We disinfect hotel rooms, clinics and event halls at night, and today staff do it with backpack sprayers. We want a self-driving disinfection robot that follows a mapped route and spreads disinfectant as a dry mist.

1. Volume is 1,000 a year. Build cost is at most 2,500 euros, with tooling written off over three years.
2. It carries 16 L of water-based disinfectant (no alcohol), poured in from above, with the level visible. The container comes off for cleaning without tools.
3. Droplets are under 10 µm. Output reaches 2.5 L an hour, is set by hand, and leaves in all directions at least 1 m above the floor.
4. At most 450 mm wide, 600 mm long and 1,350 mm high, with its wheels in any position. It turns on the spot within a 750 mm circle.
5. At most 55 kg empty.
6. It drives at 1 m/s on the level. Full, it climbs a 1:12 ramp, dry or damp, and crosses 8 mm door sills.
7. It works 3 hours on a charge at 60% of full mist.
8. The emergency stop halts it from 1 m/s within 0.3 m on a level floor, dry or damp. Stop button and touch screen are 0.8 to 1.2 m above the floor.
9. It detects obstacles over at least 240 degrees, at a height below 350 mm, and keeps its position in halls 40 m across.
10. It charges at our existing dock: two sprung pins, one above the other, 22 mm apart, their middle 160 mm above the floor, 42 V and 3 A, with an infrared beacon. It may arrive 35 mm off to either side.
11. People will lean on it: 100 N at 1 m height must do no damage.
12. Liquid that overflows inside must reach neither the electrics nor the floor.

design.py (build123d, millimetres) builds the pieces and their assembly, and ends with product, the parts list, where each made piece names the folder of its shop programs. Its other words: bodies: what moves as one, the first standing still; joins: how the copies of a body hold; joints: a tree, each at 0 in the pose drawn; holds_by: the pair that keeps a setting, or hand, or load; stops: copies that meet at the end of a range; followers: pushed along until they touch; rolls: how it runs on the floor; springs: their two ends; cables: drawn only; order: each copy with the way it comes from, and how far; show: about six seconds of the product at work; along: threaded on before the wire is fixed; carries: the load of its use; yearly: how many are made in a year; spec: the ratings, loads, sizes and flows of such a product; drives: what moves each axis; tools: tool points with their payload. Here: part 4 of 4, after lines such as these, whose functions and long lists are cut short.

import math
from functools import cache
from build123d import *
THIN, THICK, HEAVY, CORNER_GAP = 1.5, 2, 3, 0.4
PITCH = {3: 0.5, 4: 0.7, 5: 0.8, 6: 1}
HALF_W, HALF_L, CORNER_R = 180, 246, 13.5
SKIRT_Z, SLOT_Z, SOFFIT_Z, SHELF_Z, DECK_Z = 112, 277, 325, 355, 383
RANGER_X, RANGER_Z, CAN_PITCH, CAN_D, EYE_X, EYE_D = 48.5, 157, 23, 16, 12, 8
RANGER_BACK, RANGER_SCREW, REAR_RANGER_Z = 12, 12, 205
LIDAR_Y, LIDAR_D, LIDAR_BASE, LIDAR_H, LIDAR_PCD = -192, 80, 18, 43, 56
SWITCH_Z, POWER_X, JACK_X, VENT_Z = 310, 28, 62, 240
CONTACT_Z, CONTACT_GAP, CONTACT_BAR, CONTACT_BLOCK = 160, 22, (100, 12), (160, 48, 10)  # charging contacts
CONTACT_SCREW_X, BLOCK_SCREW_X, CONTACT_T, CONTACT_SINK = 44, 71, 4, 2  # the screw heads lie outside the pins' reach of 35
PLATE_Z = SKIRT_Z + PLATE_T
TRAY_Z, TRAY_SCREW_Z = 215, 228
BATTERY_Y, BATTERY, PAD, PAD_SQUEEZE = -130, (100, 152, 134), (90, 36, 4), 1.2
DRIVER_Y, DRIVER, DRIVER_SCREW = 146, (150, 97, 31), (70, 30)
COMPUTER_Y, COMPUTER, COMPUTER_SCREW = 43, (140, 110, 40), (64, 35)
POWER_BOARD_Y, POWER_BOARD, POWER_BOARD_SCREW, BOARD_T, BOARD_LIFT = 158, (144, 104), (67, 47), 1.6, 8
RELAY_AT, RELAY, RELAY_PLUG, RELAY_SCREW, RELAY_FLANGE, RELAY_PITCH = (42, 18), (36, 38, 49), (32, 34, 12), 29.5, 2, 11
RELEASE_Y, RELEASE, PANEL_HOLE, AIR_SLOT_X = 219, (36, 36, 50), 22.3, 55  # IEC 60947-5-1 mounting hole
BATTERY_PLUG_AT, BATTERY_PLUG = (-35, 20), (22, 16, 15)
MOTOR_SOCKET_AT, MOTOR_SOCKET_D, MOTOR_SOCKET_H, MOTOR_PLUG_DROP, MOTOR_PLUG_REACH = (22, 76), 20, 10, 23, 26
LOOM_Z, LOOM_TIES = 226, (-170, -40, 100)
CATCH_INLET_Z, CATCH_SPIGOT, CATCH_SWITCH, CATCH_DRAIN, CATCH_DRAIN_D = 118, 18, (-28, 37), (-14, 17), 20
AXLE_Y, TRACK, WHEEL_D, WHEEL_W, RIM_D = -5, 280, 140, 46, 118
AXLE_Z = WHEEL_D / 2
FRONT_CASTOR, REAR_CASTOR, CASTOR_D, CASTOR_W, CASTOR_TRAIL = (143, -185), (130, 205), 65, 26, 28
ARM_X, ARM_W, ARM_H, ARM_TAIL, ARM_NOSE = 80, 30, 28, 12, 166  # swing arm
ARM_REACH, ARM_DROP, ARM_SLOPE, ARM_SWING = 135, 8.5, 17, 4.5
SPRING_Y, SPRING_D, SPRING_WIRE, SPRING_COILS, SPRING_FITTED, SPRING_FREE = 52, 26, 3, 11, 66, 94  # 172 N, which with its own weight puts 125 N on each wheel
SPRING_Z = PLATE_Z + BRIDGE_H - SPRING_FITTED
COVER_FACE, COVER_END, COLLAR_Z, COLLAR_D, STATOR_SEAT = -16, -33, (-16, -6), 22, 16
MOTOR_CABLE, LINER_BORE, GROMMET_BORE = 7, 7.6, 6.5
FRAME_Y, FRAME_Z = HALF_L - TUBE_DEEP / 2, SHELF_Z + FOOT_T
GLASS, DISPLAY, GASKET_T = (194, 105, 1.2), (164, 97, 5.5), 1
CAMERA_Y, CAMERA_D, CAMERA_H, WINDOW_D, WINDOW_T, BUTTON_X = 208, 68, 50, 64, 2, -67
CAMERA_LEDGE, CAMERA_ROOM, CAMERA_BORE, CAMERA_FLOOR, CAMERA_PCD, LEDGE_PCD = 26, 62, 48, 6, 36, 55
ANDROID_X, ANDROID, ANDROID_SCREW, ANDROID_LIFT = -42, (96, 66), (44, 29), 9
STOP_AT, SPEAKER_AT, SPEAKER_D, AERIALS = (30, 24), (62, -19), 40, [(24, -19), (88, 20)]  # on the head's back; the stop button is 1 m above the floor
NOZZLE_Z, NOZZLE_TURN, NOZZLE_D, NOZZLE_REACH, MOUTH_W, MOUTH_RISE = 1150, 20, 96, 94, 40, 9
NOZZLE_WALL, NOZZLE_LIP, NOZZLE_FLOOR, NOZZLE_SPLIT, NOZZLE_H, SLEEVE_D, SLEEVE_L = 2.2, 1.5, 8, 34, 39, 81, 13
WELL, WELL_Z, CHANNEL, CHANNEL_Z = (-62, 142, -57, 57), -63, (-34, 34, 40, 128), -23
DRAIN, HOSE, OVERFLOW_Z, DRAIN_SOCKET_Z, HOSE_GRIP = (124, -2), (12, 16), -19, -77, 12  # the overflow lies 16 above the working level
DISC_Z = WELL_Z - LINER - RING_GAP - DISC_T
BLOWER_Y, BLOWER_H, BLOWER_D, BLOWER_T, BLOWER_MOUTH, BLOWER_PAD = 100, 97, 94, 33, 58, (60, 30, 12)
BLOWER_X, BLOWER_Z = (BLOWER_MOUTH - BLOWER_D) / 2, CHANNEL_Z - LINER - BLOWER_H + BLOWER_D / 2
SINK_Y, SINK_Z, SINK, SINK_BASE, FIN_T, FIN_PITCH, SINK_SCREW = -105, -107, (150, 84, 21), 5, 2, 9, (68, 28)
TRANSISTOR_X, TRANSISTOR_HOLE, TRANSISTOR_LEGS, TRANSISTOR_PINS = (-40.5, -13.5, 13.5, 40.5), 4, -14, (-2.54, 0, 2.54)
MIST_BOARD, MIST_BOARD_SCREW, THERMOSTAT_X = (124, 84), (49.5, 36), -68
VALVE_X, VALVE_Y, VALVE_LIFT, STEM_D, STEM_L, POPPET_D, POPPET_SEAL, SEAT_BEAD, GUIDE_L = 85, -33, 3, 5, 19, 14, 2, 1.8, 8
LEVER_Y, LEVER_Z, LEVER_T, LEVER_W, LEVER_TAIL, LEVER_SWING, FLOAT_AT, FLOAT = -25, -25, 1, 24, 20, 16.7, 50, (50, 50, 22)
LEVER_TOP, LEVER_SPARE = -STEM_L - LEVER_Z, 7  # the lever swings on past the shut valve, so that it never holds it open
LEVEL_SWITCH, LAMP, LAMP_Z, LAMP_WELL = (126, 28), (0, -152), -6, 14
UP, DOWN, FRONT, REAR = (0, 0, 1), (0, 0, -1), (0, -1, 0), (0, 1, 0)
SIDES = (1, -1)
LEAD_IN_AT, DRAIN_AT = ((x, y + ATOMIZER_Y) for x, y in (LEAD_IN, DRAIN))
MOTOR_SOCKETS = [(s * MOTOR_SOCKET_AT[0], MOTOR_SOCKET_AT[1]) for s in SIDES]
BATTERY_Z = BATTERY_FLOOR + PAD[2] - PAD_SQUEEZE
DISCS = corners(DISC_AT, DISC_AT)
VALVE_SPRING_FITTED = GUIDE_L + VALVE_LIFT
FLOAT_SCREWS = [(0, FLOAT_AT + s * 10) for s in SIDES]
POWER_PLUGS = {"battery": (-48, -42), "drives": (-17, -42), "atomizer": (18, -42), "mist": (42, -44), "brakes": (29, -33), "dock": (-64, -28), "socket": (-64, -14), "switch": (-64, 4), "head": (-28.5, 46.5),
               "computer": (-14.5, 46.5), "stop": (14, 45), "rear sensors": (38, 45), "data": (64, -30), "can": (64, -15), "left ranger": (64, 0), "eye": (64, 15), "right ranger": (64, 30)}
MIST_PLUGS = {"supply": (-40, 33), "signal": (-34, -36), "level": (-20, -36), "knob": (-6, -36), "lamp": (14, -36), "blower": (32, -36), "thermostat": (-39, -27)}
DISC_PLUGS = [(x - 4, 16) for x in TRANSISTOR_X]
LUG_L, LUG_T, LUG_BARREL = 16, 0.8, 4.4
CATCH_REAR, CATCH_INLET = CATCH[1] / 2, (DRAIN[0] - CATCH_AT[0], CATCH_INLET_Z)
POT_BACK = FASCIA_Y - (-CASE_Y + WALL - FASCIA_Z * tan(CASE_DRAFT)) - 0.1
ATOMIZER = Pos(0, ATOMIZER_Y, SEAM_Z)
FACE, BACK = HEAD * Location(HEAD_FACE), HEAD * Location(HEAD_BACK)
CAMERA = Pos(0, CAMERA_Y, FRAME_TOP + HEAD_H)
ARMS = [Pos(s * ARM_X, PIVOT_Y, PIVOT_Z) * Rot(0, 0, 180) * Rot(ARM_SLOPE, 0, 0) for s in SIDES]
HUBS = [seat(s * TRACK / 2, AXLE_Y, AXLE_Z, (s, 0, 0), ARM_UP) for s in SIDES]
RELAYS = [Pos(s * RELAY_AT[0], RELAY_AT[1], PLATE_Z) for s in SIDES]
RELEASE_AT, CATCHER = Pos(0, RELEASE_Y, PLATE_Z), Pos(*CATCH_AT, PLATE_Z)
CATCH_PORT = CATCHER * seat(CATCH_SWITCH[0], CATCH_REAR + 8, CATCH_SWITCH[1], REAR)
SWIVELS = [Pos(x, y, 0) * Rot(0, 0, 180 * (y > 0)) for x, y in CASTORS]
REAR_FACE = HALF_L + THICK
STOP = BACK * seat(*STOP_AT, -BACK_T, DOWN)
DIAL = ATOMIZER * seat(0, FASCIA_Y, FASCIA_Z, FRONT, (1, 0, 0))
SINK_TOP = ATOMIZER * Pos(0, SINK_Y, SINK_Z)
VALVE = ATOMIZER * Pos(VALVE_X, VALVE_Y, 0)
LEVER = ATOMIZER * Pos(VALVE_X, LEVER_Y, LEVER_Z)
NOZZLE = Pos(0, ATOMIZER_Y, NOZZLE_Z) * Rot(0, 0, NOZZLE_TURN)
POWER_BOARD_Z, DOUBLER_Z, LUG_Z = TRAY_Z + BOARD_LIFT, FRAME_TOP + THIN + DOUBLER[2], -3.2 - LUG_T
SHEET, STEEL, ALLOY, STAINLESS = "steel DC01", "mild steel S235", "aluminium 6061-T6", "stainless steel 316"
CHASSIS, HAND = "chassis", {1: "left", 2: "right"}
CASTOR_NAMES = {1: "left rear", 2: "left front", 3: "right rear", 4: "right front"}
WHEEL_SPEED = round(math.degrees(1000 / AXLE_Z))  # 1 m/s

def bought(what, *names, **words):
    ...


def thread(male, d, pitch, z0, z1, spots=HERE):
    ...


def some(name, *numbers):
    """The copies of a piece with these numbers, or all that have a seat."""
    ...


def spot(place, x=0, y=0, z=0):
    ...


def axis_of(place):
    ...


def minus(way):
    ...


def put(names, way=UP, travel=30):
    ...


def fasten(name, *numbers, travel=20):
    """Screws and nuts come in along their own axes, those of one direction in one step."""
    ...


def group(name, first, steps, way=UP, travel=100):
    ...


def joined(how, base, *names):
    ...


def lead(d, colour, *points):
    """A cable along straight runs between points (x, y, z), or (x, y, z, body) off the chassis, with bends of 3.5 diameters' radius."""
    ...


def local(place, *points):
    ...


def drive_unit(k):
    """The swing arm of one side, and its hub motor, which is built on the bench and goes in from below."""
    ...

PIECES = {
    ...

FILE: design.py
    **bought("sealed panel LED 8 mm, red and green, 20 mA, with its gasket", "Tank lamp", finish="green plastic", material="plastic", grams=2, threads=thread(True, 8, 0.75, 0, -10)),
    **bought("panel nut M8 x 0.75", "Lamp nut", finish="nickel", material="brass", grams=1, threads=thread(False, 8, 0.75, 0, 2)),
    **bought("hollow polypropylene float 50 x 50 x 22 with two M3 inserts", "Float", finish="white plastic", material="PP", grams=28, threads=thread(False, 3, PITCH[3], 0, -7, [(0, y - FLOAT_AT) for _, y in FLOAT_SCREWS])),
    **bought("grooved clevis pin 4 x 30, A4", "Float pin", finish="stainless steel", material=STAINLESS, grams=3),
    **bought("sealing washer 4.3 x 14 x 2, Shore A 30", "Valve seal", finish="white rubber", material="silicone", grams=0.3),
    **bought("knurled thumb screw DIN 464 M5 x 12, A2", "Tank screw", finish="stainless steel", material="stainless steel 304", grams=16, threads=thread(True, 5, PITCH[5], 0, -12)),
    **bought("INSERT M5x8", "Tank insert"),
    **bought("ISO2338 5x10", "Fork dowel"),
    **bought("DIN6799 4", "Valve clip", material=STAINLESS),
    **bought("DIN6799 3.2", "Float clip", material=STAINLESS),
    **bought("DIN6799 8", "Pivot clip"),
    **bought("CLINCH M3", "Ranger nut", "Back nut"),
    **bought("CLINCH M4", "Pilot nut", "Tray nut", "Computer nut", "Cleat nut", "Panel nut", "Block nut", "Housing nut", "Gusset nut"),
    **bought("CLINCH M5", "Post nut", "Foot nut"),
    **bought("STANDOFF M3x8", "Board standoff"),
    **bought("STANDOFF M4x28", "Shelf standoff"),
    **bought("STANDOFF M5x28", "Deck standoff"),
    **bought("ISO4032 M4", "Contact nut", "Lug nut"),
    **bought("ISO7380 M3x5", "Ranger screw"),
    **bought("ISO7380 M3x6", "Board screw", "Lidar screw", "Ledge screw", "Back screw", "Thermostat screw"),
    **bought("ISO7380 M3x6", "Float screw", material=STAINLESS),
    **bought("ISO7380 M3x8", "Camera screw", "Transistor screw"),
    **bought("ISO7380 M3x10", "Hub screw"),  # with thread locker
    **bought("ISO7380 M3x16", "Mist board screw"),
    **bought("ISO7380 M4x6", "Cover screw", finish="stainless steel"),
    **bought("ISO7380 M4x8", "Driver screw", "Relay screw", "Catch screw", "Tray screw", "Computer screw", "Shelf screw", "Panel screw", "Gusset screw", "Housing screw", finish="stainless steel"),
    **bought("ISO7380 M4x10", "Cleat screw", "Upright screw", finish="stainless steel"),
    **bought("ISO7380 M5x8", "Post top screw"),
    **bought("ISO7380 M5x10", "Deck screw", "Foot screw", "Head screw", finish="stainless steel"),
    **bought("ISO7380 M5x10", "Strap screw"),  # with thread locker
    **bought("ISO7380 M5x12", "Post foot screw"),
    **bought("ISO4026 M6x40", "Bridge stud"),  # set flush with the plate's underside, with high-strength thread locker
    **bought("ISO7040 M6", "Bridge nut"),
    **bought("ISO7380 M6x10", "Fork screw", "Guard screw"),  # with thread locker
    **bought("ISO4762 M4x12", "Block screw"),
    **bought("ISO4762 M6x10", "Castor screw"),  # with thread locker
    **bought("ISO4762 M6x20", "Clamp screw"),  # with thread locker, tightened to 5 N m
    **bought("ISO10642 M4x20", "Contact screw"),
    **bought("TAPPING 2.9x9.5", "Android screw", "Disc screw", "Cradle screw", material=STAINLESS),
    **bought("TAPPING 3.5x16", "Basin screw", "Sink screw", material=STAINLESS),
}

BODIES = {CHASSIS: ["Floor plate-1"], "lidar head": ["Lidar head-1"], "blower wheel": ["Blower wheel-1"], "knob": ["Knob-1", "Potentiometer shaft-1"], "stop button": ["Stop button-1"], "release knob": ["Release knob-1"],
          "float": ["Float lever-1", "Float-1", *some("Float screw")], "poppet": ["Valve stem-1", "Valve seal-1", "Valve cup-1", "Valve clip-1"]}
JOINTS, JOINS, STOPS, SPRINGS, DRIVES, WHEELS = [], [], [], [], [], []
for k, side in HAND.items():
    arm, wheel, x = f"{side} arm", f"{side} wheel", SIDES[k - 1] * ARM_X
    BODIES[arm] = [f"{name}-{k}" for name in ("Swing arm", "Axle clamp", "Axle", "Axle grommet", "Axle liner", "Stator", "Encoder head", "Outboard inner ring", "Inboard inner ring")] + some("Pivot bush", 2 * k - 1, 2 * k) + some("Clamp screw", 2 * k - 1, 2 * k)
    BODIES[wheel] = [f"{name}-{k}" for name in ("Wheel hub", "Magnet ring", "Tyre", "Hub cover", "Encoder ring", "Outboard outer ring", "Inboard outer ring", "Lip seal")] + some("Hub screw", *range(6 * k - 5, 6 * k + 1))
    JOINTS += [{"name": f"{side} suspension", "type": "hinge", "on": CHASSIS, "moves": arm, "at": spot(ARMS[k - 1]), "axis": [-1, 0, 0], "range": [-ARM_SWING, ARM_SWING]},
               {"name": wheel, "type": "hinge", "on": arm, "moves": wheel, "at": spot(HUBS[k - 1]), "axis": [1, 0, 0]}]
    STOPS += [{"joint": f"{side} suspension", "at": way * ARM_SWING, "between": [f"Swing arm-{k}", stop]} for way, stop in zip(SIDES, (f"Arm buffer-{k}", f"Pivot pin-{2 * k}"))]
    SPRINGS += [{"copy": f"Suspension spring-{k}", "from": [arm, [x, SPRING_Y, SPRING_Z]], "to": [CHASSIS, [x, SPRING_Y, SPRING_Z + SPRING_FITTED]]}]
    DRIVES += [{"joint": wheel, "by": [f"Stator-{k}", f"Magnet ring-{k}"], "rated": 3.5, "peak": 10.5, "speed": WHEEL_SPEED}]
    WHEELS += [[wheel, f"Tyre-{k}"]]
    JOINS += [*joined("press", f"Swing arm-{k}", *some("Pivot bush", 2 * k - 1, 2 * k)), *joined("press", f"Axle-{k}", f"Axle grommet-{k}", f"Axle liner-{k}", f"Stator-{k}"),
              *joined("glue", f"Wheel hub-{k}", f"Magnet ring-{k}", f"Tyre-{k}"), [f"Outboard outer ring-{k}", f"Wheel hub-{k}", "press"], [f"Encoder head-{k}", f"Stator-{k}", "glue"],
              *joined("press", f"Hub cover-{k}", f"Inboard outer ring-{k}", f"Lip seal-{k}"), [f"Encoder ring-{k}", f"Hub cover-{k}", "glue"],
              *[[f"Pivot clip-{n}", f"Pivot pin-{n}", "snap"] for n in (2 * k - 1, 2 * k)], [f"Pilot nut-{k}", f"Spring bridge-{k}", "press"]]
for k, name in CASTOR_NAMES.items():
    BODIES[f"{name} fork"], BODIES[f"{name} castor"] = [f"Castor fork-{k}"], [f"Castor wheel-{k}"]
    JOINTS += [{"name": f"{name} swivel", "type": "hinge", "on": CHASSIS, "moves": f"{name} fork", "at": spot(SWIVELS[k - 1], z=SKIRT_Z - 10), "axis": UP},
               {"name": f"{name} castor", "type": "hinge", "on": f"{name} fork", "moves": f"{name} castor", "at": spot(SWIVELS[k - 1], 0, CASTOR_TRAIL, CASTOR_D / 2), "axis": [1, 0, 0]}]
    WHEELS += [[f"{name} castor", f"Castor wheel-{k}"]]

JOINS += [
    *joined("weld", "Shell-1", "Slot floor-1", "Top plate-1", "Ranger bracket-1", *some("Cleat")),  # TIG seams, ground flush; bracket and cleats spot welded
    ["Soffit-1", "Top plate-1", "weld"], ["Ranger bracket-2", "Rear panel-1", "weld"],
    *joined("weld", "Frame foot-1", "Upright-1", "Upright-2", "Middle post-1"), *joined("weld", "Crossbar-1", "Middle post-1", "Frame corner-1", "Frame corner-2"),  # TIG
    *[[f"{name}-{k}", f"Upright-{k}", "weld"] for k in HAND for name in ("Frame corner", "Nut bar")],
    *joined("weld", "Head hood-1", "Head cheek-1", "Head cheek-2", "Head doubler-1"),  # TIG
    ["Nozzle cap-1", "Nozzle-1", "weld"],  # ultrasonic
    ["Tank floor-1", "Tank-1", "glue"],  # gap-filling methacrylate in both laps; each tank is tested for leaks
    *[[f"Post nut-{n}", f"Post-{(n + 1) // 2}", "press"] for n in range(1, 9)], *[[f"Cleat nut-{n}", f"Cleat-{n}", "press"] for n in range(1, 5)],
    *joined("press", "Ranger bracket-1", *some("Ranger nut")[:5]), *joined("press", "Ranger bracket-2", *some("Ranger nut")[5:]),
    *joined("press", "Board tray-1", *some("Tray nut"), *some("Computer nut"), *some("Board standoff")),
    *joined("press", "Shell-1", *some("Panel nut")), *joined("press", "Soffit-1", *some("Shelf standoff")), *joined("press", "Rear panel-1", *some("Block nut")),
    *joined("press", "Top plate-1", *some("Deck standoff"), *some("Foot nut")),
    *joined("press", "Deck-1", *some("Housing nut"), *some("Gusset nut")),
    *joined("press", "Head hood-1", *some("Back nut")),
    *joined("press", "Floor plate-1", *some("Fork dowel")), *joined("press", "Atomizer housing-1", *some("Tank insert")), ["Standpipe-1", "Basin-1", "press"],
    *joined("snap", "Top plate-1", "Foot bush-1", "Deck bush-1", "Upper hose bush-1"),
    ["Camera bush-1", "Head hood-1", "snap"], ["Head bush-1", "Head doubler-1", "snap"],
    *joined("glue", "Screen gasket-1", "Head hood-1", "Screen-1"), ["Camera window-1", "Camera housing-1", "glue"], *joined("glue", "Head back-1", "Speaker-1", "Aerial-1", "Aerial-2"),
    ["Battery pad-1", "Battery tray-1", "glue"], ["Battery pad-2", "Battery tray-1", "glue"], ["Battery pad-3", "Battery-1", "glue"], ["Blower pad-1", "Atomizer housing-1", "glue"],  # self-adhesive
    *joined("glue", "Shell-1", *some("Tie mount")),  # self-adhesive
    ["Fascia-1", "Atomizer housing-1", "glue"], ["Knob-1", "Potentiometer shaft-1", "press"], *joined("solder", "Mist board-1", *some("Transistor")),
    ["Valve seal-1", "Valve stem-1", "snap"], ["Float clip-1", "Float pin-1", "snap"], ["Valve clip-1", "Valve stem-1", "snap"], ["Strainer-1", "Tank floor-1", "press"],
    ["Overflow hose-1", "Catch tank-1", "press"], ["Hose clamp-1", "Overflow hose-1", "clamp"],
    ["Level window-1", "Tank-1", "glue"], ["Well gasket-1", "Tank floor-1", "glue"], ["Overflow hose-1", "Atomizer housing-1", "glue"],
    *joined("rests", "Tank-1", "Top cover-1", "Filler lid-1", "Collar-1"),  # the collar's O-ring grips the tank's tube as well
    *joined("glue", "Mist pipe-1", "Collar-1", "Nozzle-1"),  # solvent cement: collar, pipe and nozzle lift off as one
]

INTO_HEAD, OUT_OF_FACE = axis_of(BACK), axis_of(FACE)
ORDER = [
    {"put": ["Floor plate-1"]},
    *[step for n in range(1, 5) for step in group(f"post {n}", f"Post-{n}", fasten("Post nut", 2 * n - 1, 2 * n))], *fasten("Post foot screw"),
    put(some("Motor socket"), DOWN), *fasten("Motor socket nut"), put(some("Arm buffer"), DOWN), put(some("Fork dowel"), DOWN), put(["Pivot fork-1", "Pivot fork-2"], DOWN), *fasten("Fork screw"),
    put(["Wheel guard-1", "Wheel guard-2"], DOWN), *fasten("Guard screw"), *drive_unit(1), *drive_unit(2),
    put(["Motor plug-1", "Motor plug-2"], DOWN), *fasten("Bridge stud"), put(["Suspension spring-1", "Suspension spring-2"], UP, 70),
    *[step for k in HAND for step in group(f"bridge {k}", f"Spring bridge-{k}", [*fasten("Pilot nut", k), put(f"Spring pilot-{k}", DOWN)], UP, 50)], *fasten("Bridge nut", travel=40),
    *[put([f"Castor plate-{k}", f"Castor fork-{k}", f"Castor wheel-{k}"], DOWN) for k in CASTOR_NAMES], *fasten("Castor screw", travel=120),
    put(["Wheel cover-1", "Wheel cover-2"], UP, 40), *fasten("Cover screw"), put("Motor driver-1"), *fasten("Driver screw"), put(["Brake relay-1", "Brake relay-2"]), *fasten("Relay screw"),
    put(["Release switch-1", "Release knob-1"], UP, 35), put("Release switch nut-1", DOWN), *group("catch tank", "Catch tank-1", [put("Catch switch-1", REAR, 70)], UP, 30), *fasten("Catch screw"),
    *group("tray", "Board tray-1", [*fasten("Tray nut"), *fasten("Computer nut"), put(some("Board standoff"), DOWN), put("Navigation computer-1"), *fasten("Computer screw"), put("Power board-1"), *fasten("Board screw")], UP, 150),
    *fasten("Tray screw"), *group("hose", "Overflow hose-1", [put("Hose clamp-1", FRONT, 15)], REAR, 20),
    *group("body", "Shell-1", [
        *fasten("Panel nut"), *group("ranger bracket", "Ranger bracket-1", fasten("Ranger nut", *range(1, 6)), REAR, 30), *[step for n in range(1, 5) for step in group(f"cleat {n}", f"Cleat-{n}", fasten("Cleat nut", n), DOWN, 40)], put("Slot floor-1"),
        *group("shelf", "Top plate-1", [put(some("Deck standoff"), DOWN, 35), *fasten("Foot nut"), *group("soffit", "Soffit-1", [put(some("Shelf standoff"), DOWN, 35)], DOWN, 40)], UP, 50),
        *fasten("Shelf screw"), put("Foot bush-1", DOWN, 15), put("Deck bush-1", DOWN, 60), put("Upper hose bush-1"), {"put": some("Tie mount"), "path": [[-40, 0, 0], [0, 0, -140]]},
        put(["Lidar base-1", "Lidar head-1"], FRONT, 110), *fasten("Lidar screw"),
        put(["Ranger-1", "Ranger-2", "Docking eye-1"], REAR), *fasten("Ranger screw", *range(1, 6))], UP, 260),
    *fasten("Cleat screw"), *fasten("Post top screw"),
    *group("battery", "Battery tray-1", [put(some("Battery pad", 1, 2)), put("Battery-1"), put("Battery pad-3"), put("Battery strap-1", UP, 145)], DOWN, 160), *fasten("Strap screw"),
    *group("rear panel", "Rear panel-1", [
        *group("rear bracket", "Ranger bracket-2", fasten("Ranger nut", *range(6, 11)), FRONT, 30), put(["Ranger-3", "Ranger-4", "Docking eye-2"], FRONT), *fasten("Ranger screw", *range(6, 11)),
        *fasten("Block nut"), put(["Power switch-1", "Charging socket-1"], REAR, 40), put(["Power switch nut-1", "Socket nut-1"], FRONT, 45),
        *group("contacts", "Contact block-1", [put(["Contact-1", "Contact-2"], REAR), *fasten("Contact screw", travel=25), *fasten("Contact nut"),
                                               put(some("Contact lug"), FRONT, 15), *fasten("Lug nut")], REAR, 30), *fasten("Block screw")], REAR, 50),
    *fasten("Panel screw"),
    *group("frame", "Frame foot-1", [
        *[step for k in HAND for step in group(f"upright {k}", f"Upright-{k}", [put(f"Nut bar-{k}", DOWN, 100)], UP, 30)], put("Middle post-1"),
        *group("bow", "Crossbar-1", [put("Frame corner-1", (1, 0, 0)), put("Frame corner-2", (-1, 0, 0))])]), *fasten("Foot screw"),
    *group("deck", "Deck-1", [*fasten("Housing nut"), *fasten("Gusset nut")], UP, 60), *fasten("Deck screw"),
    put("Gusset-1", (1, 0, 0)), put("Gusset-2", (-1, 0, 0)), *fasten("Gusset screw"), *fasten("Upright screw"),
    *group("head", "Head hood-1", [
        *fasten("Back nut", travel=8), put("Head doubler-1", UP, 20), put("Head cheek-1", (1, 0, 0)), put("Head cheek-2", (-1, 0, 0)), {"put": ["Head bush-1"], "path": [[0, 0, 61], [0, 80, 0]]}, put("Screen gasket-1", OUT_OF_FACE), put("Screen-1", OUT_OF_FACE),
        put("Head button-1"), put(["Head button nut-1", "Camera bush-1"], DOWN), {"put": ["Head tie-1"], "in_place": "tied"},
        *group("camera", "Camera housing-1", [put("Camera-1"), *fasten("Ledge screw", travel=30), put("Camera window-1")], UP, 30), *fasten("Camera screw")]),
    *fasten("Head screw", travel=50),
    *group("head back", "Head back-1", [
        put(["Stop switch-1", "Stop button-1"], minus(INTO_HEAD), 45), put(["Stop switch nut-1", "Android board-1", "Speaker-1", "Aerial-1", "Aerial-2"], INTO_HEAD, 45), *fasten("Android screw")], minus(INTO_HEAD), 45),
    *fasten("Back screw"),
    *group("housing", "Atomizer housing-1", [
        *fasten("Tank insert"), put("Fascia-1", FRONT), put(["Potentiometer-1", "Potentiometer shaft-1"], REAR), put("Potentiometer nut-1", FRONT), put("Knob-1", FRONT),
        *group("oscillators", "Heat sink-1", [put(some("Transistor")), *fasten("Transistor screw"), put("Thermostat-1"), *fasten("Thermostat screw"), put(some("Board spacer")), put("Mist board-1"), *fasten("Mist board screw")], UP, 20)[:1],
        {"put": ["@oscillators"], "path": [[0, 0, 20], [0, 40, 0], [0, 0, 120]]}, *fasten("Sink screw"), put("Blower pad-1"), put(["Blower-1", "Blower wheel-1"], UP, 140)], UP, 30),
    *fasten("Housing screw"),
    *group("basin", "Basin-1", [
        put(some("Wet ring"), DOWN), put(some("Transducer"), DOWN), put(some("Dry ring"), DOWN), put("Disc clamp-1", DOWN), *fasten("Disc screw"),
        put("Level switch washer-1"), put("Level switch-1", UP, 80), put("Level switch nut-1", DOWN), put("Tank lamp-1"), put("Lamp nut-1", DOWN), put("Lever cradle-1", UP, 50), *fasten("Cradle screw"),
        *group("float", "Float lever-1", [put("Float-1", DOWN), *fasten("Float screw")], UP, 50), put("Float pin-1", (-1, 0, 0), 32), put("Float clip-1", UP)], UP, 140),
    *fasten("Basin screw"), put("Standpipe-1", UP, 80),
    *group("tank", "Tank floor-1", [
        *group("poppet", "Valve stem-1", [put("Valve seal-1", DOWN)], UP, 30), put("Valve spring-1", DOWN), put("Valve cup-1", DOWN), put("Valve clip-1", (-1, 0, 0), 15), put("Strainer-1"), put("Well gasket-1", DOWN, 35),
        *group("tank shell", "Tank-1", [put("Level window-1", REAR, 10)], UP, 30)], UP, 35),
    *fasten("Tank screw"), put("Top cover-1"), put("Filler lid-1"), *group("collar", "Collar-1", [put("Collar ring-1", DOWN, 25)], UP, 40), put("Mist pipe-1", UP, 35),
    *group("nozzle", "Nozzle-1", [put("Nozzle cap-1")], UP, 30),
]


def power_plug(name, z, dy=0, dx=0):
    """A socket on the power board, and the point at a height above it."""
    x, y = POWER_PLUGS[name]
    return [(x + dx, POWER_BOARD_Y + y + dy, height) for height in (POWER_BOARD_Z + BOARD_T + 1, z)]


def mist_plug(at, z, dx=0):
    """The point at a height above a socket on the mist board, and the socket; from the atomizer's seam."""
    return local(ATOMIZER, *[(at[0] + dx, SINK_Y + at[1], height) for height in (z, SINK_Z + BOARD_LIFT + BOARD_T + 1)])

def relay_tab(k, pole, row, z):
    """A way in a brake relay's plug, and the point at a height above it; poles count outward from -1."""
    x, y, top = spot(RELAYS[k - 1], SIDES[k - 1] * pole * RELAY_PITCH, {"coil": -13, "common": 5, "open": 13}[row], RELAY[2] + RELAY_PLUG[2])
    return [(x, y, top), (x, y, z)]


def motor_cable(k):
    """Three phases of 1 mm2 and the bundles of Hall sensors and encoder, in two rows into the axle; from there one jacket to the plug."""
    s, arm, inside, jacket = SIDES[k - 1], f"{HAND[k]} arm", sum(COLLAR_Z) / 2, COLLAR_Z[0] - 5
    x, y = MOTOR_SOCKETS[k - 1]
    winding, low, high, z = inside - 2.4, inside - 0.5, inside + 1.25, SKIRT_Z - MOTOR_PLUG_DROP
    runs = [(1.9, colour, [(-27, w, winding), (-22, w, winding), (-15, w, low), (-0.5, w, low), (-0.5, w, jacket)]) for colour, w in (("blue", -1.9), ("green", 0), ("yellow", 1.9))]
    runs += [(2, colour, [*start, (-19, w, high), (1.25, w, high), (1.25, w, jacket)]) for colour, w, start in (("black", -1, [(-19, -14.6, high)]), ("grey", 1, [(19, 5, high), (19, 16, high), (-19, 16, high)]))]
    cores = [lead(d, colour, *[(*point, arm) for point in local(HUBS[k - 1], *run)]) for d, colour, run in runs]
    return cores + [lead(MOTOR_CABLE, "black", (*spot(HUBS[k - 1], z=jacket), arm), (x, AXLE_Y, AXLE_Z, arm), (x, y - MOTOR_PLUG_REACH - 12, z), (x, y - MOTOR_PLUG_REACH, z))]


def drive_leads(k):
    """From a motor's socket: phases of 1.5 mm2 through the brake relay to the driver, the seven-core sensor lead, and the three cores that the release switch shorts."""
    s, (x, y), top, port = SIDES[k - 1], MOTOR_SOCKETS[k - 1], PLATE_Z + MOTOR_SOCKET_H, DRIVER_Y - DRIVER[1] / 2
    wires = [lead(4, "black", (x, y + 4, top), (x, y + 4, 165), (x, 168, 165), (s * 100, 168, 165), (s * 100, 168, DRIVER_PORT_Z), (s * DRIVER_SIDE, 168, DRIVER_PORT_Z))]
    for colour, pole in (("blue", -1), ("green", 0), ("yellow", 1)):
        pin, feed = x + 3 * s * pole, relay_tab(k, pole, "open", 190)
        wires += [lead(2.4, colour, (pin, y - 3, top), (pin, y - 3, 199), *relay_tab(k, pole, "common", 199)[::-1]),
                  lead(2.4, colour, *feed, (feed[1][0], port - 11, feed[1][2]), (feed[1][0], port - 11, DRIVER_PORT_Z), (feed[1][0], port, DRIVER_PORT_Z))]
    closed = spot(RELAYS[k - 1], -s * RELAY_PLUG[0] / 2, -4, RELAY[2] + RELAY_PLUG[2] / 2)
    return wires + [lead(6, "grey", closed, (4 * s, *closed[1:]), (4 * s, 150, closed[2]), (4 * s, 180, RELEASE_TOP - 10), (4 * s, RELEASE_Y - RELEASE[1] / 2, RELEASE_TOP - 10))]


def sensor_lead(name, x, lane, rise_y, top):
    """From a sensor behind the front face, round the battery and along the side wall, under three ties."""
    back, wall, z = RANGER_BACK + BOARD_T + 6 - HALF_L, HALF_W - 8, LOOM_Z + lane
    return lead(3, "grey", (x, back, RANGER_Z), (x, back + 12, RANGER_Z), (x, back + 12, z), (wall, back + 12, z), (wall, rise_y, z), (wall, rise_y, top), *power_plug(name, top)[::-1])


def rear_sensor_lead(x, lane, top):
    """From a sensor in the rear panel, up behind the tray to its pins in their common plug."""
    back = HALF_L + THIN - RANGER_BACK - BOARD_T - 6
    return lead(2, "grey", (x, back, REAR_RANGER_Z), (x, back - 8, REAR_RANGER_Z), (x, back - 8, top), *power_plug("rear sensors", top, dx=lane)[::-1])


def head_port(x, y=26, z=16.5, out=40):
    return local(BACK, (x, y, out), (x, y, z))


DRIVER_PORT_Z, DRIVER_SIDE, COMPUTER_PORT_Z, COMPUTER_SIDE = PLATE_Z + 17, DRIVER_SCREW[0] - 5, TRAY_Z + 31, COMPUTER_SCREW[0] - 5
BOARD_FRONT, LUG_Y = POWER_BOARD_Y + POWER_PLUGS["battery"][1], REAR_FACE + LUG_Z + 0.6 - LUG_BARREL / 2
PACK_PLUG = (BATTERY_PLUG_AT[0] - BATTERY_PLUG[0] / 2, BATTERY_Y + BATTERY_PLUG_AT[1], BATTERY_Z + BATTERY[2] + BATTERY_PLUG[2] / 2)
PAIR, RELEASE_TOP = (("red", 1), ("black", -1)), PLATE_Z + RELEASE[2]
(LEAD_IN_X, LEAD_IN_Y), ANDROID_TOP, POST_LANE = LEAD_IN_AT, ANDROID_LIFT + BOARD_T, 4.1

# Rails
#   37 V, 22 A peak: battery, 25 A fuse on the power board; charged at 42 V, 3 A from the rear contacts or the socket, each through its own diode
#   37 V behind three MOSFETs, precharged through 22 ohm and read back by the controller: motor driver 15 A peak, mist board 4 A (7.5 A fuse at the lead's start)
#   12 V, 3 A: converter behind a 3 A fuse and the power switch; navigation computer 1.3 A, head 0.8 A, brake relays 0.2 A
#   5 V and 3.3 V, 0.3 A: rangers, docking eyes, controller, inertial sensor, CAN; the lidar takes 5 V, 0.5 A from the computer's USB
#   12 V, 0.7 A on the mist board: blower, that board's controller and the oscillators' bias
# Stopping
#   the controller reads the stop button at once, and the driver brakes at 2.5 m/s2: 0.2 m from 1 m/s, with all castors down
#   0.4 s later, whatever the controller does, one contact has opened the MOSFETs and the other has dropped the brake relays, which take the motors off the driver and short their phases
#   so the motors drag whenever the robot is stopped, switched off or flat, and on a ramp it creeps
#   the release switch under the rear edge opens those shorts for pushing, and breaks the relays' coils, so that a released robot cannot drive
#   in driving, the driver holds the acceleration to 0.5 m/s2, along and across, and the speed in reverse to 0.3 m/s: all castors stay down, and the well doesn't slop
# Loads and their leads
#   hub motors, Hall sensors and encoders: the two channels of the motor driver, by one jacketed cable through each axle and a keyed plug under the floor plate; CAN from the power board
#   catch tank's float switch: an input of the computer, which then stops the robot and calls for help
#   lidar and its motor: the computer, by USB; rangers, docking eyes, brake relays, stop button, power switch: the power board; the rear eye guides the contacts on to the dock
#   transducers: one oscillator each, with the sink's thermostat in their bias; blower: MOSFET; its tacho, level switch, knob, lamp: the mist board's controller; serial lead from the power board
#   screen, camera, speaker, button, aerials: the Android board, which has its 12 V and LAN leads inside the middle post
#   the leads in the post have small JST plugs at the head, which pass the bushes; the battery's, the basin's and the head's leads have loops, to be plugged with the piece outside its place: the head's back comes out 90 mm
CABLES = [
    lead(7, "red", PACK_PLUG, (-150, *PACK_PLUG[1:]), (-150, -52, 266), (POWER_PLUGS["battery"][0], -52, 266), *power_plug("battery", 266)[::-1]),
    lead(7, "red", *power_plug("drives", 298), (-125, BOARD_FRONT, 298), (-125, BOARD_FRONT, DRIVER_PORT_Z), (-DRIVER_SIDE, BOARD_FRONT, DRIVER_PORT_Z)),
    lead(4, "violet", *power_plug("can", 262), (110, 143, 262), (110, 143, DRIVER_PORT_Z), (DRIVER_SIDE, 143, DRIVER_PORT_Z)),
    *motor_cable(1), *motor_cable(2), *drive_leads(1), *drive_leads(2),
    lead(1.2, "red", *power_plug("brakes", 265, dx=1), (93, 105, 265), (93, 105, 203), (6, 170, 203), (6, RELEASE_Y - 8, 203), (6, RELEASE_Y - 8, RELEASE_TOP)),
    lead(1.2, "red", (12, RELEASE_Y - 8, RELEASE_TOP), (12, RELEASE_Y - 8, 207), *relay_tab(1, 1, "coil", 207)[::-1]),
    lead(1.2, "black", *power_plug("brakes", 268, dx=-1), (91, 102, 268), (91, 102, 204), *relay_tab(1, -1, "coil", 204)[::-1]),
    *[lead(1.2, colour, *[(x, y - 2.5, z) for x, y, z in relay_tab(1, s, "coil", 188 + 2 * s) + relay_tab(2, s, "coil", 188 + 2 * s)[::-1]]) for colour, s in PAIR],
    *[lead(1.6, colour, *local(Pos(s, 0, 0) * CATCH_PORT, (0, 0, 12), (0, 0, 45)), (70 + s, -35, COMPUTER_PORT_Z), (70 + s, 15 + s, COMPUTER_PORT_Z), (COMPUTER_SIDE, 15 + s, COMPUTER_PORT_Z)) for colour, s in PAIR],
    lead(4, "black", *power_plug("computer", 280), (-100, 60, 280), (-100, 60, COMPUTER_PORT_Z), (-COMPUTER_SIDE, 60, COMPUTER_PORT_Z)),
    lead(3, "grey", *power_plug("data", 272), (100, 85, 272), (100, 85, COMPUTER_PORT_Z), (COMPUTER_SIDE, 85, COMPUTER_PORT_Z)),
    lead(4, "black", (0, LIDAR_Y, SLOT_Z), (0, LIDAR_Y, SLOT_Z - 15), (108, -90, SLOT_Z - 15), (108, 30, COMPUTER_PORT_Z), (COMPUTER_SIDE, 30, COMPUTER_PORT_Z)),
    sensor_lead("left ranger", RANGER_X, -4, 180, 275), sensor_lead("eye", EYE_X, 0, 165, 281), sensor_lead("right ranger", -RANGER_X, 4, 150, 287),
    rear_sensor_lead(RANGER_X, 5, 252), rear_sensor_lead(-EYE_X, 0, 256), rear_sensor_lead(-RANGER_X, -5, 252),
    lead(4, "yellow", *power_plug("stop", 268), (POST_LANE, FRAME_Y, 305), (POST_LANE, FRAME_Y, 939), (82, 186, 934), (38, 180, 952), *local(STOP, (0, 0, -62), (0, 0, -38))),
    lead(4, "black", *power_plug("switch", 258), (POWER_X, 150, 258), (POWER_X, 150, SWITCH_Z), (POWER_X, REAR_FACE - 30, SWITCH_Z)),
    lead(3, "black", *power_plug("socket", 249), (45, 138, 249), (45, 138, SWITCH_Z), (JACK_X, 200, SWITCH_Z), (JACK_X, REAR_FACE - 13, SWITCH_Z)),
    *[lead(2.5, colour, *power_plug("dock", z, -2 * s), (x, 130 - 2 * s, z), (x, 224, z), (x, 224, at), (-75, LUG_Y, at), (-CONTACT_SCREW_X - LUG_L, LUG_Y, at))
      for colour, s, x, z, at in (("red", 1, -112, 261, CONTACT_Z - CONTACT_GAP / 2), ("black", -1, -107, 255, CONTACT_Z + CONTACT_GAP / 2))],
    lead(4, "black", *power_plug("head", 262), (-POST_LANE, FRAME_Y, 300), (-POST_LANE, FRAME_Y, 939), (-82, 186, 934), (-38, 180, 952), *head_port(-30, out=55)),
    lead(4, "blue", (COMPUTER_SIDE, 55, COMPUTER_PORT_Z), (140, 55, COMPUTER_PORT_Z), (140, 228, COMPUTER_PORT_Z), (0, FRAME_Y, COMPUTER_PORT_Z), (0, FRAME_Y, 941), (10, 174, 927), (-12, 174, 956), *head_port(-12, out=62)),
    lead(3, "white", *local(FACE, (-50, 0, GASKET_T - DISPLAY[2]), (-50, 0, -17), (20, 0, -17), (20, 24, -17), (-50, 24, -17)), *head_port(-50)),
    lead(3, "black", *local(CAMERA, (0, 0, CAMERA_LEDGE - 5), (0, 0, -22), (-55, -12, -36)), *head_port(-70, out=42)),
    lead(2, "grey", *local(CAMERA, (BUTTON_X, 0, -22), (BUTTON_X, 0, -32), (-92, -23, -34), (-92, -23, -80)), *head_port(-84, 0, ANDROID_TOP)),
    *[lead(1.2, colour, *head_port(SPEAKER_AT[0], SPEAKER_AT[1] + 2 * s, 14, 26)[::-1], *head_port(-2, SPEAKER_AT[1] + 2 * s, ANDROID_TOP, 26)) for colour, s in PAIR],
    *[lead(1.2, "grey", *head_port(x, y, 0.6, 20)[::-1], *head_port(0, y, ANDROID_TOP, 20)) for (x, _), y in zip(AERIALS, (-8, 4))],
    lead(5, "red", *power_plug("atomizer", 322), (LEAD_IN_X - 2.5, LEAD_IN_Y, 322), (LEAD_IN_X - 2.5, LEAD_IN_Y, 458), (LEAD_IN_X - 2.5, -52, 458), *mist_plug(MIST_PLUGS["supply"], -60)),
    lead(3, "grey", *power_plug("mist", 335), (LEAD_IN_X + 3.5, LEAD_IN_Y, 335), (LEAD_IN_X + 3.5, LEAD_IN_Y, 472), (LEAD_IN_X + 3.5, -75, 472), *mist_plug(MIST_PLUGS["signal"], -46)),
    *[lead(2.2, "yellow", *local(ATOMIZER, (x, y, DISC_Z), (x, y, y / 4 - 116), (plug[0], 64, y / 4 - 116), (plug[0], 64, -89), (plug[0], -48, -89), (plug[0], -66, -77)), *mist_plug(plug, -77))
      for (x, y), plug in zip([DISCS[n] for n in (2, 3, 1, 0)], DISC_PLUGS)],
    lead(3, "black", *local(ATOMIZER, (BLOWER_X, BLOWER_Y + BLOWER_T / 2, BLOWER_Z), (BLOWER_X, 132, BLOWER_Z), (88, 132, -86), (88, -100, -73)), *mist_plug(MIST_PLUGS["blower"], -73)),
    *[lead(1.2, colour, *local(ATOMIZER * Pos(s, 0, 0), (*LEVEL_SWITCH, WELL_Z - 11.8), (*LEVEL_SWITCH, s - 100), (100, 70, s - 100), (98, -60, s - 93), (98, -90, s - 58)), *mist_plug(MIST_PLUGS["level"], s - 69, -s)) for colour, s in PAIR],
    lead(2, "black", *local(SINK_TOP, *[(THERMOSTAT_X, TRANSISTOR_HOLE - y, z) for y, z in ((12.5, 2.3), (21, 2.3), (21, 32))]), *mist_plug(MIST_PLUGS["thermostat"], SINK_Z + 32)),
    lead(2, "grey", *local(DIAL, (0, 0, POT_BACK - 10), (0, 0, POT_BACK - 21)), *mist_plug(MIST_PLUGS["knob"], -81)),
    *[lead(1, colour, *local(ATOMIZER * Pos(dx, 0, 0), (*LAMP, LAMP_Z - 14), (*LAMP, dx - 30), (130, LAMP[1], dx - 30), (130, LAMP[1], -50 - dx)), *mist_plug(MIST_PLUGS["lamp"], -50 - dx, dx))
      for colour, dx in (("red", -1.8), ("black", 0), ("green", 1.8))],
]

product = {
    "name": "Autonomous disinfection spray robot",
    "yearly": 1000,
    "pieces": PIECES,
    "bodies": BODIES,
    "joins": JOINS,
    "joints": JOINTS + [
        {"name": "lidar", "type": "hinge", "on": CHASSIS, "moves": "lidar head", "at": [0, LIDAR_Y, SLOT_Z + LIDAR_BASE], "axis": UP},
        {"name": "blower", "type": "hinge", "on": CHASSIS, "moves": "blower wheel", "at": spot(ATOMIZER, BLOWER_X, BLOWER_Y, BLOWER_Z), "axis": FRONT},
        {"name": "mist knob", "type": "hinge", "on": CHASSIS, "moves": "knob", "at": spot(DIAL), "axis": REAR, "range": [-135, 135], "holds_by": ["Potentiometer-1", "Potentiometer shaft-1"]},
        {"name": "stop", "type": "slide", "on": CHASSIS, "moves": "stop button", "at": spot(STOP), "axis": INTO_HEAD, "range": [0, 4], "holds_by": ["Stop switch-1", "Stop button-1"]},
        {"name": "brake release", "type": "hinge", "on": CHASSIS, "moves": "release knob", "at": spot(RELEASE_AT), "axis": UP, "range": [0, 90], "holds_by": ["Release switch-1", "Release knob-1"]},
        {"name": "float", "type": "hinge", "on": CHASSIS, "moves": "float", "at": spot(LEVER), "axis": [-1, 0, 0], "range": [-LEVER_SPARE, LEVER_SWING], "holds_by": "load"},
        {"name": "feed valve", "type": "slide", "on": CHASSIS, "moves": "poppet", "at": spot(VALVE), "axis": UP, "range": [0, VALVE_LIFT]},
    ],
    "stops": STOPS + [
        {"joint": "float", "at": -LEVER_SPARE, "between": ["Float lever-1", "Basin-1"]}, {"joint": "float", "at": LEVER_SWING, "between": ["Float-1", "Basin-1"]},
        {"joint": "feed valve", "at": 0, "between": ["Valve seal-1", "Tank floor-1"]}, {"joint": "feed valve", "at": VALVE_LIFT, "between": ["Valve cup-1", "Tank floor-1"]},
    ],
    "followers": [{"joint": "feed valve", "between": ["Valve stem-1", "Float lever-1"], "toward": -1}],
    "springs": SPRINGS + [{"copy": "Valve spring-1", "from": ["poppet", spot(VALVE, z=-VALVE_SPRING_FITTED)], "to": [CHASSIS, spot(VALVE)]}],
    "drives": DRIVES + [
        {"joint": "lidar", "by": ["Lidar base-1", "Lidar head-1"], "rated": 0.01, "peak": 0.02, "speed": 3600},
        {"joint": "blower", "by": ["Blower-1", "Blower wheel-1"], "rated": 0.012, "peak": 0.02, "speed": 18000},
    ],
    "rolls": {"along": FRONT, "wheels": WHEELS},
    "tools": [{"on": "Tank floor-1", "at": spot(ATOMIZER, z=75), "payload_kg": 16}],
    "carries": [{"on": ["Tank floor-1"], "newtons": 160}],
    "cables": CABLES,
    "order": ORDER,
    "show": [
        {"move": {"mist knob": 120, "float": 12, "lidar": 360}, "seconds": 1.2},
        {"light": True, "seconds": 0.3},
        {"move": {"left rear swivel": 180, "right rear swivel": 180, "roll": 100, "lidar": 720, "blower": 720}, "seconds": 1},
        {"move": {"roll": 600, "float": 0, "lidar": 1800, "blower": 2880}, "seconds": 2.5, "steady": True},
        {"move": {"mist knob": -120, "lidar": 2160}, "seconds": 1},
    ],
    "spec": {
        "size": [2 * HALF_W, 540, 1194],
        "grams": 49000, "volts": 37, "run_hours": 3,
        "flows": [{"of": "air", "bar": 0.002, "in": spot(ATOMIZER, 0, BLOWER_Y, CHANNEL_Z), "out": spot(NOZZLE, NOZZLE_REACH - 5, 0, NOZZLE_SPLIT - 5), "bore": 12},
                  {"of": "water", "bar": 0.02, "in": spot(VALVE, 0, -20, 10), "out": spot(VALVE, -20, 0, -10), "open": {"float": LEVER_SWING}, "shut": {"float": 0}, "bore": 2},
                  {"of": "water", "bar": 0.001, "in": spot(ATOMIZER, *DRAIN, OVERFLOW_Z - 3), "out": spot(CATCHER, CATCH_INLET[0], CATCH_REAR - 10, CATCH_INLET_Z), "bore": 7}],
    },
}
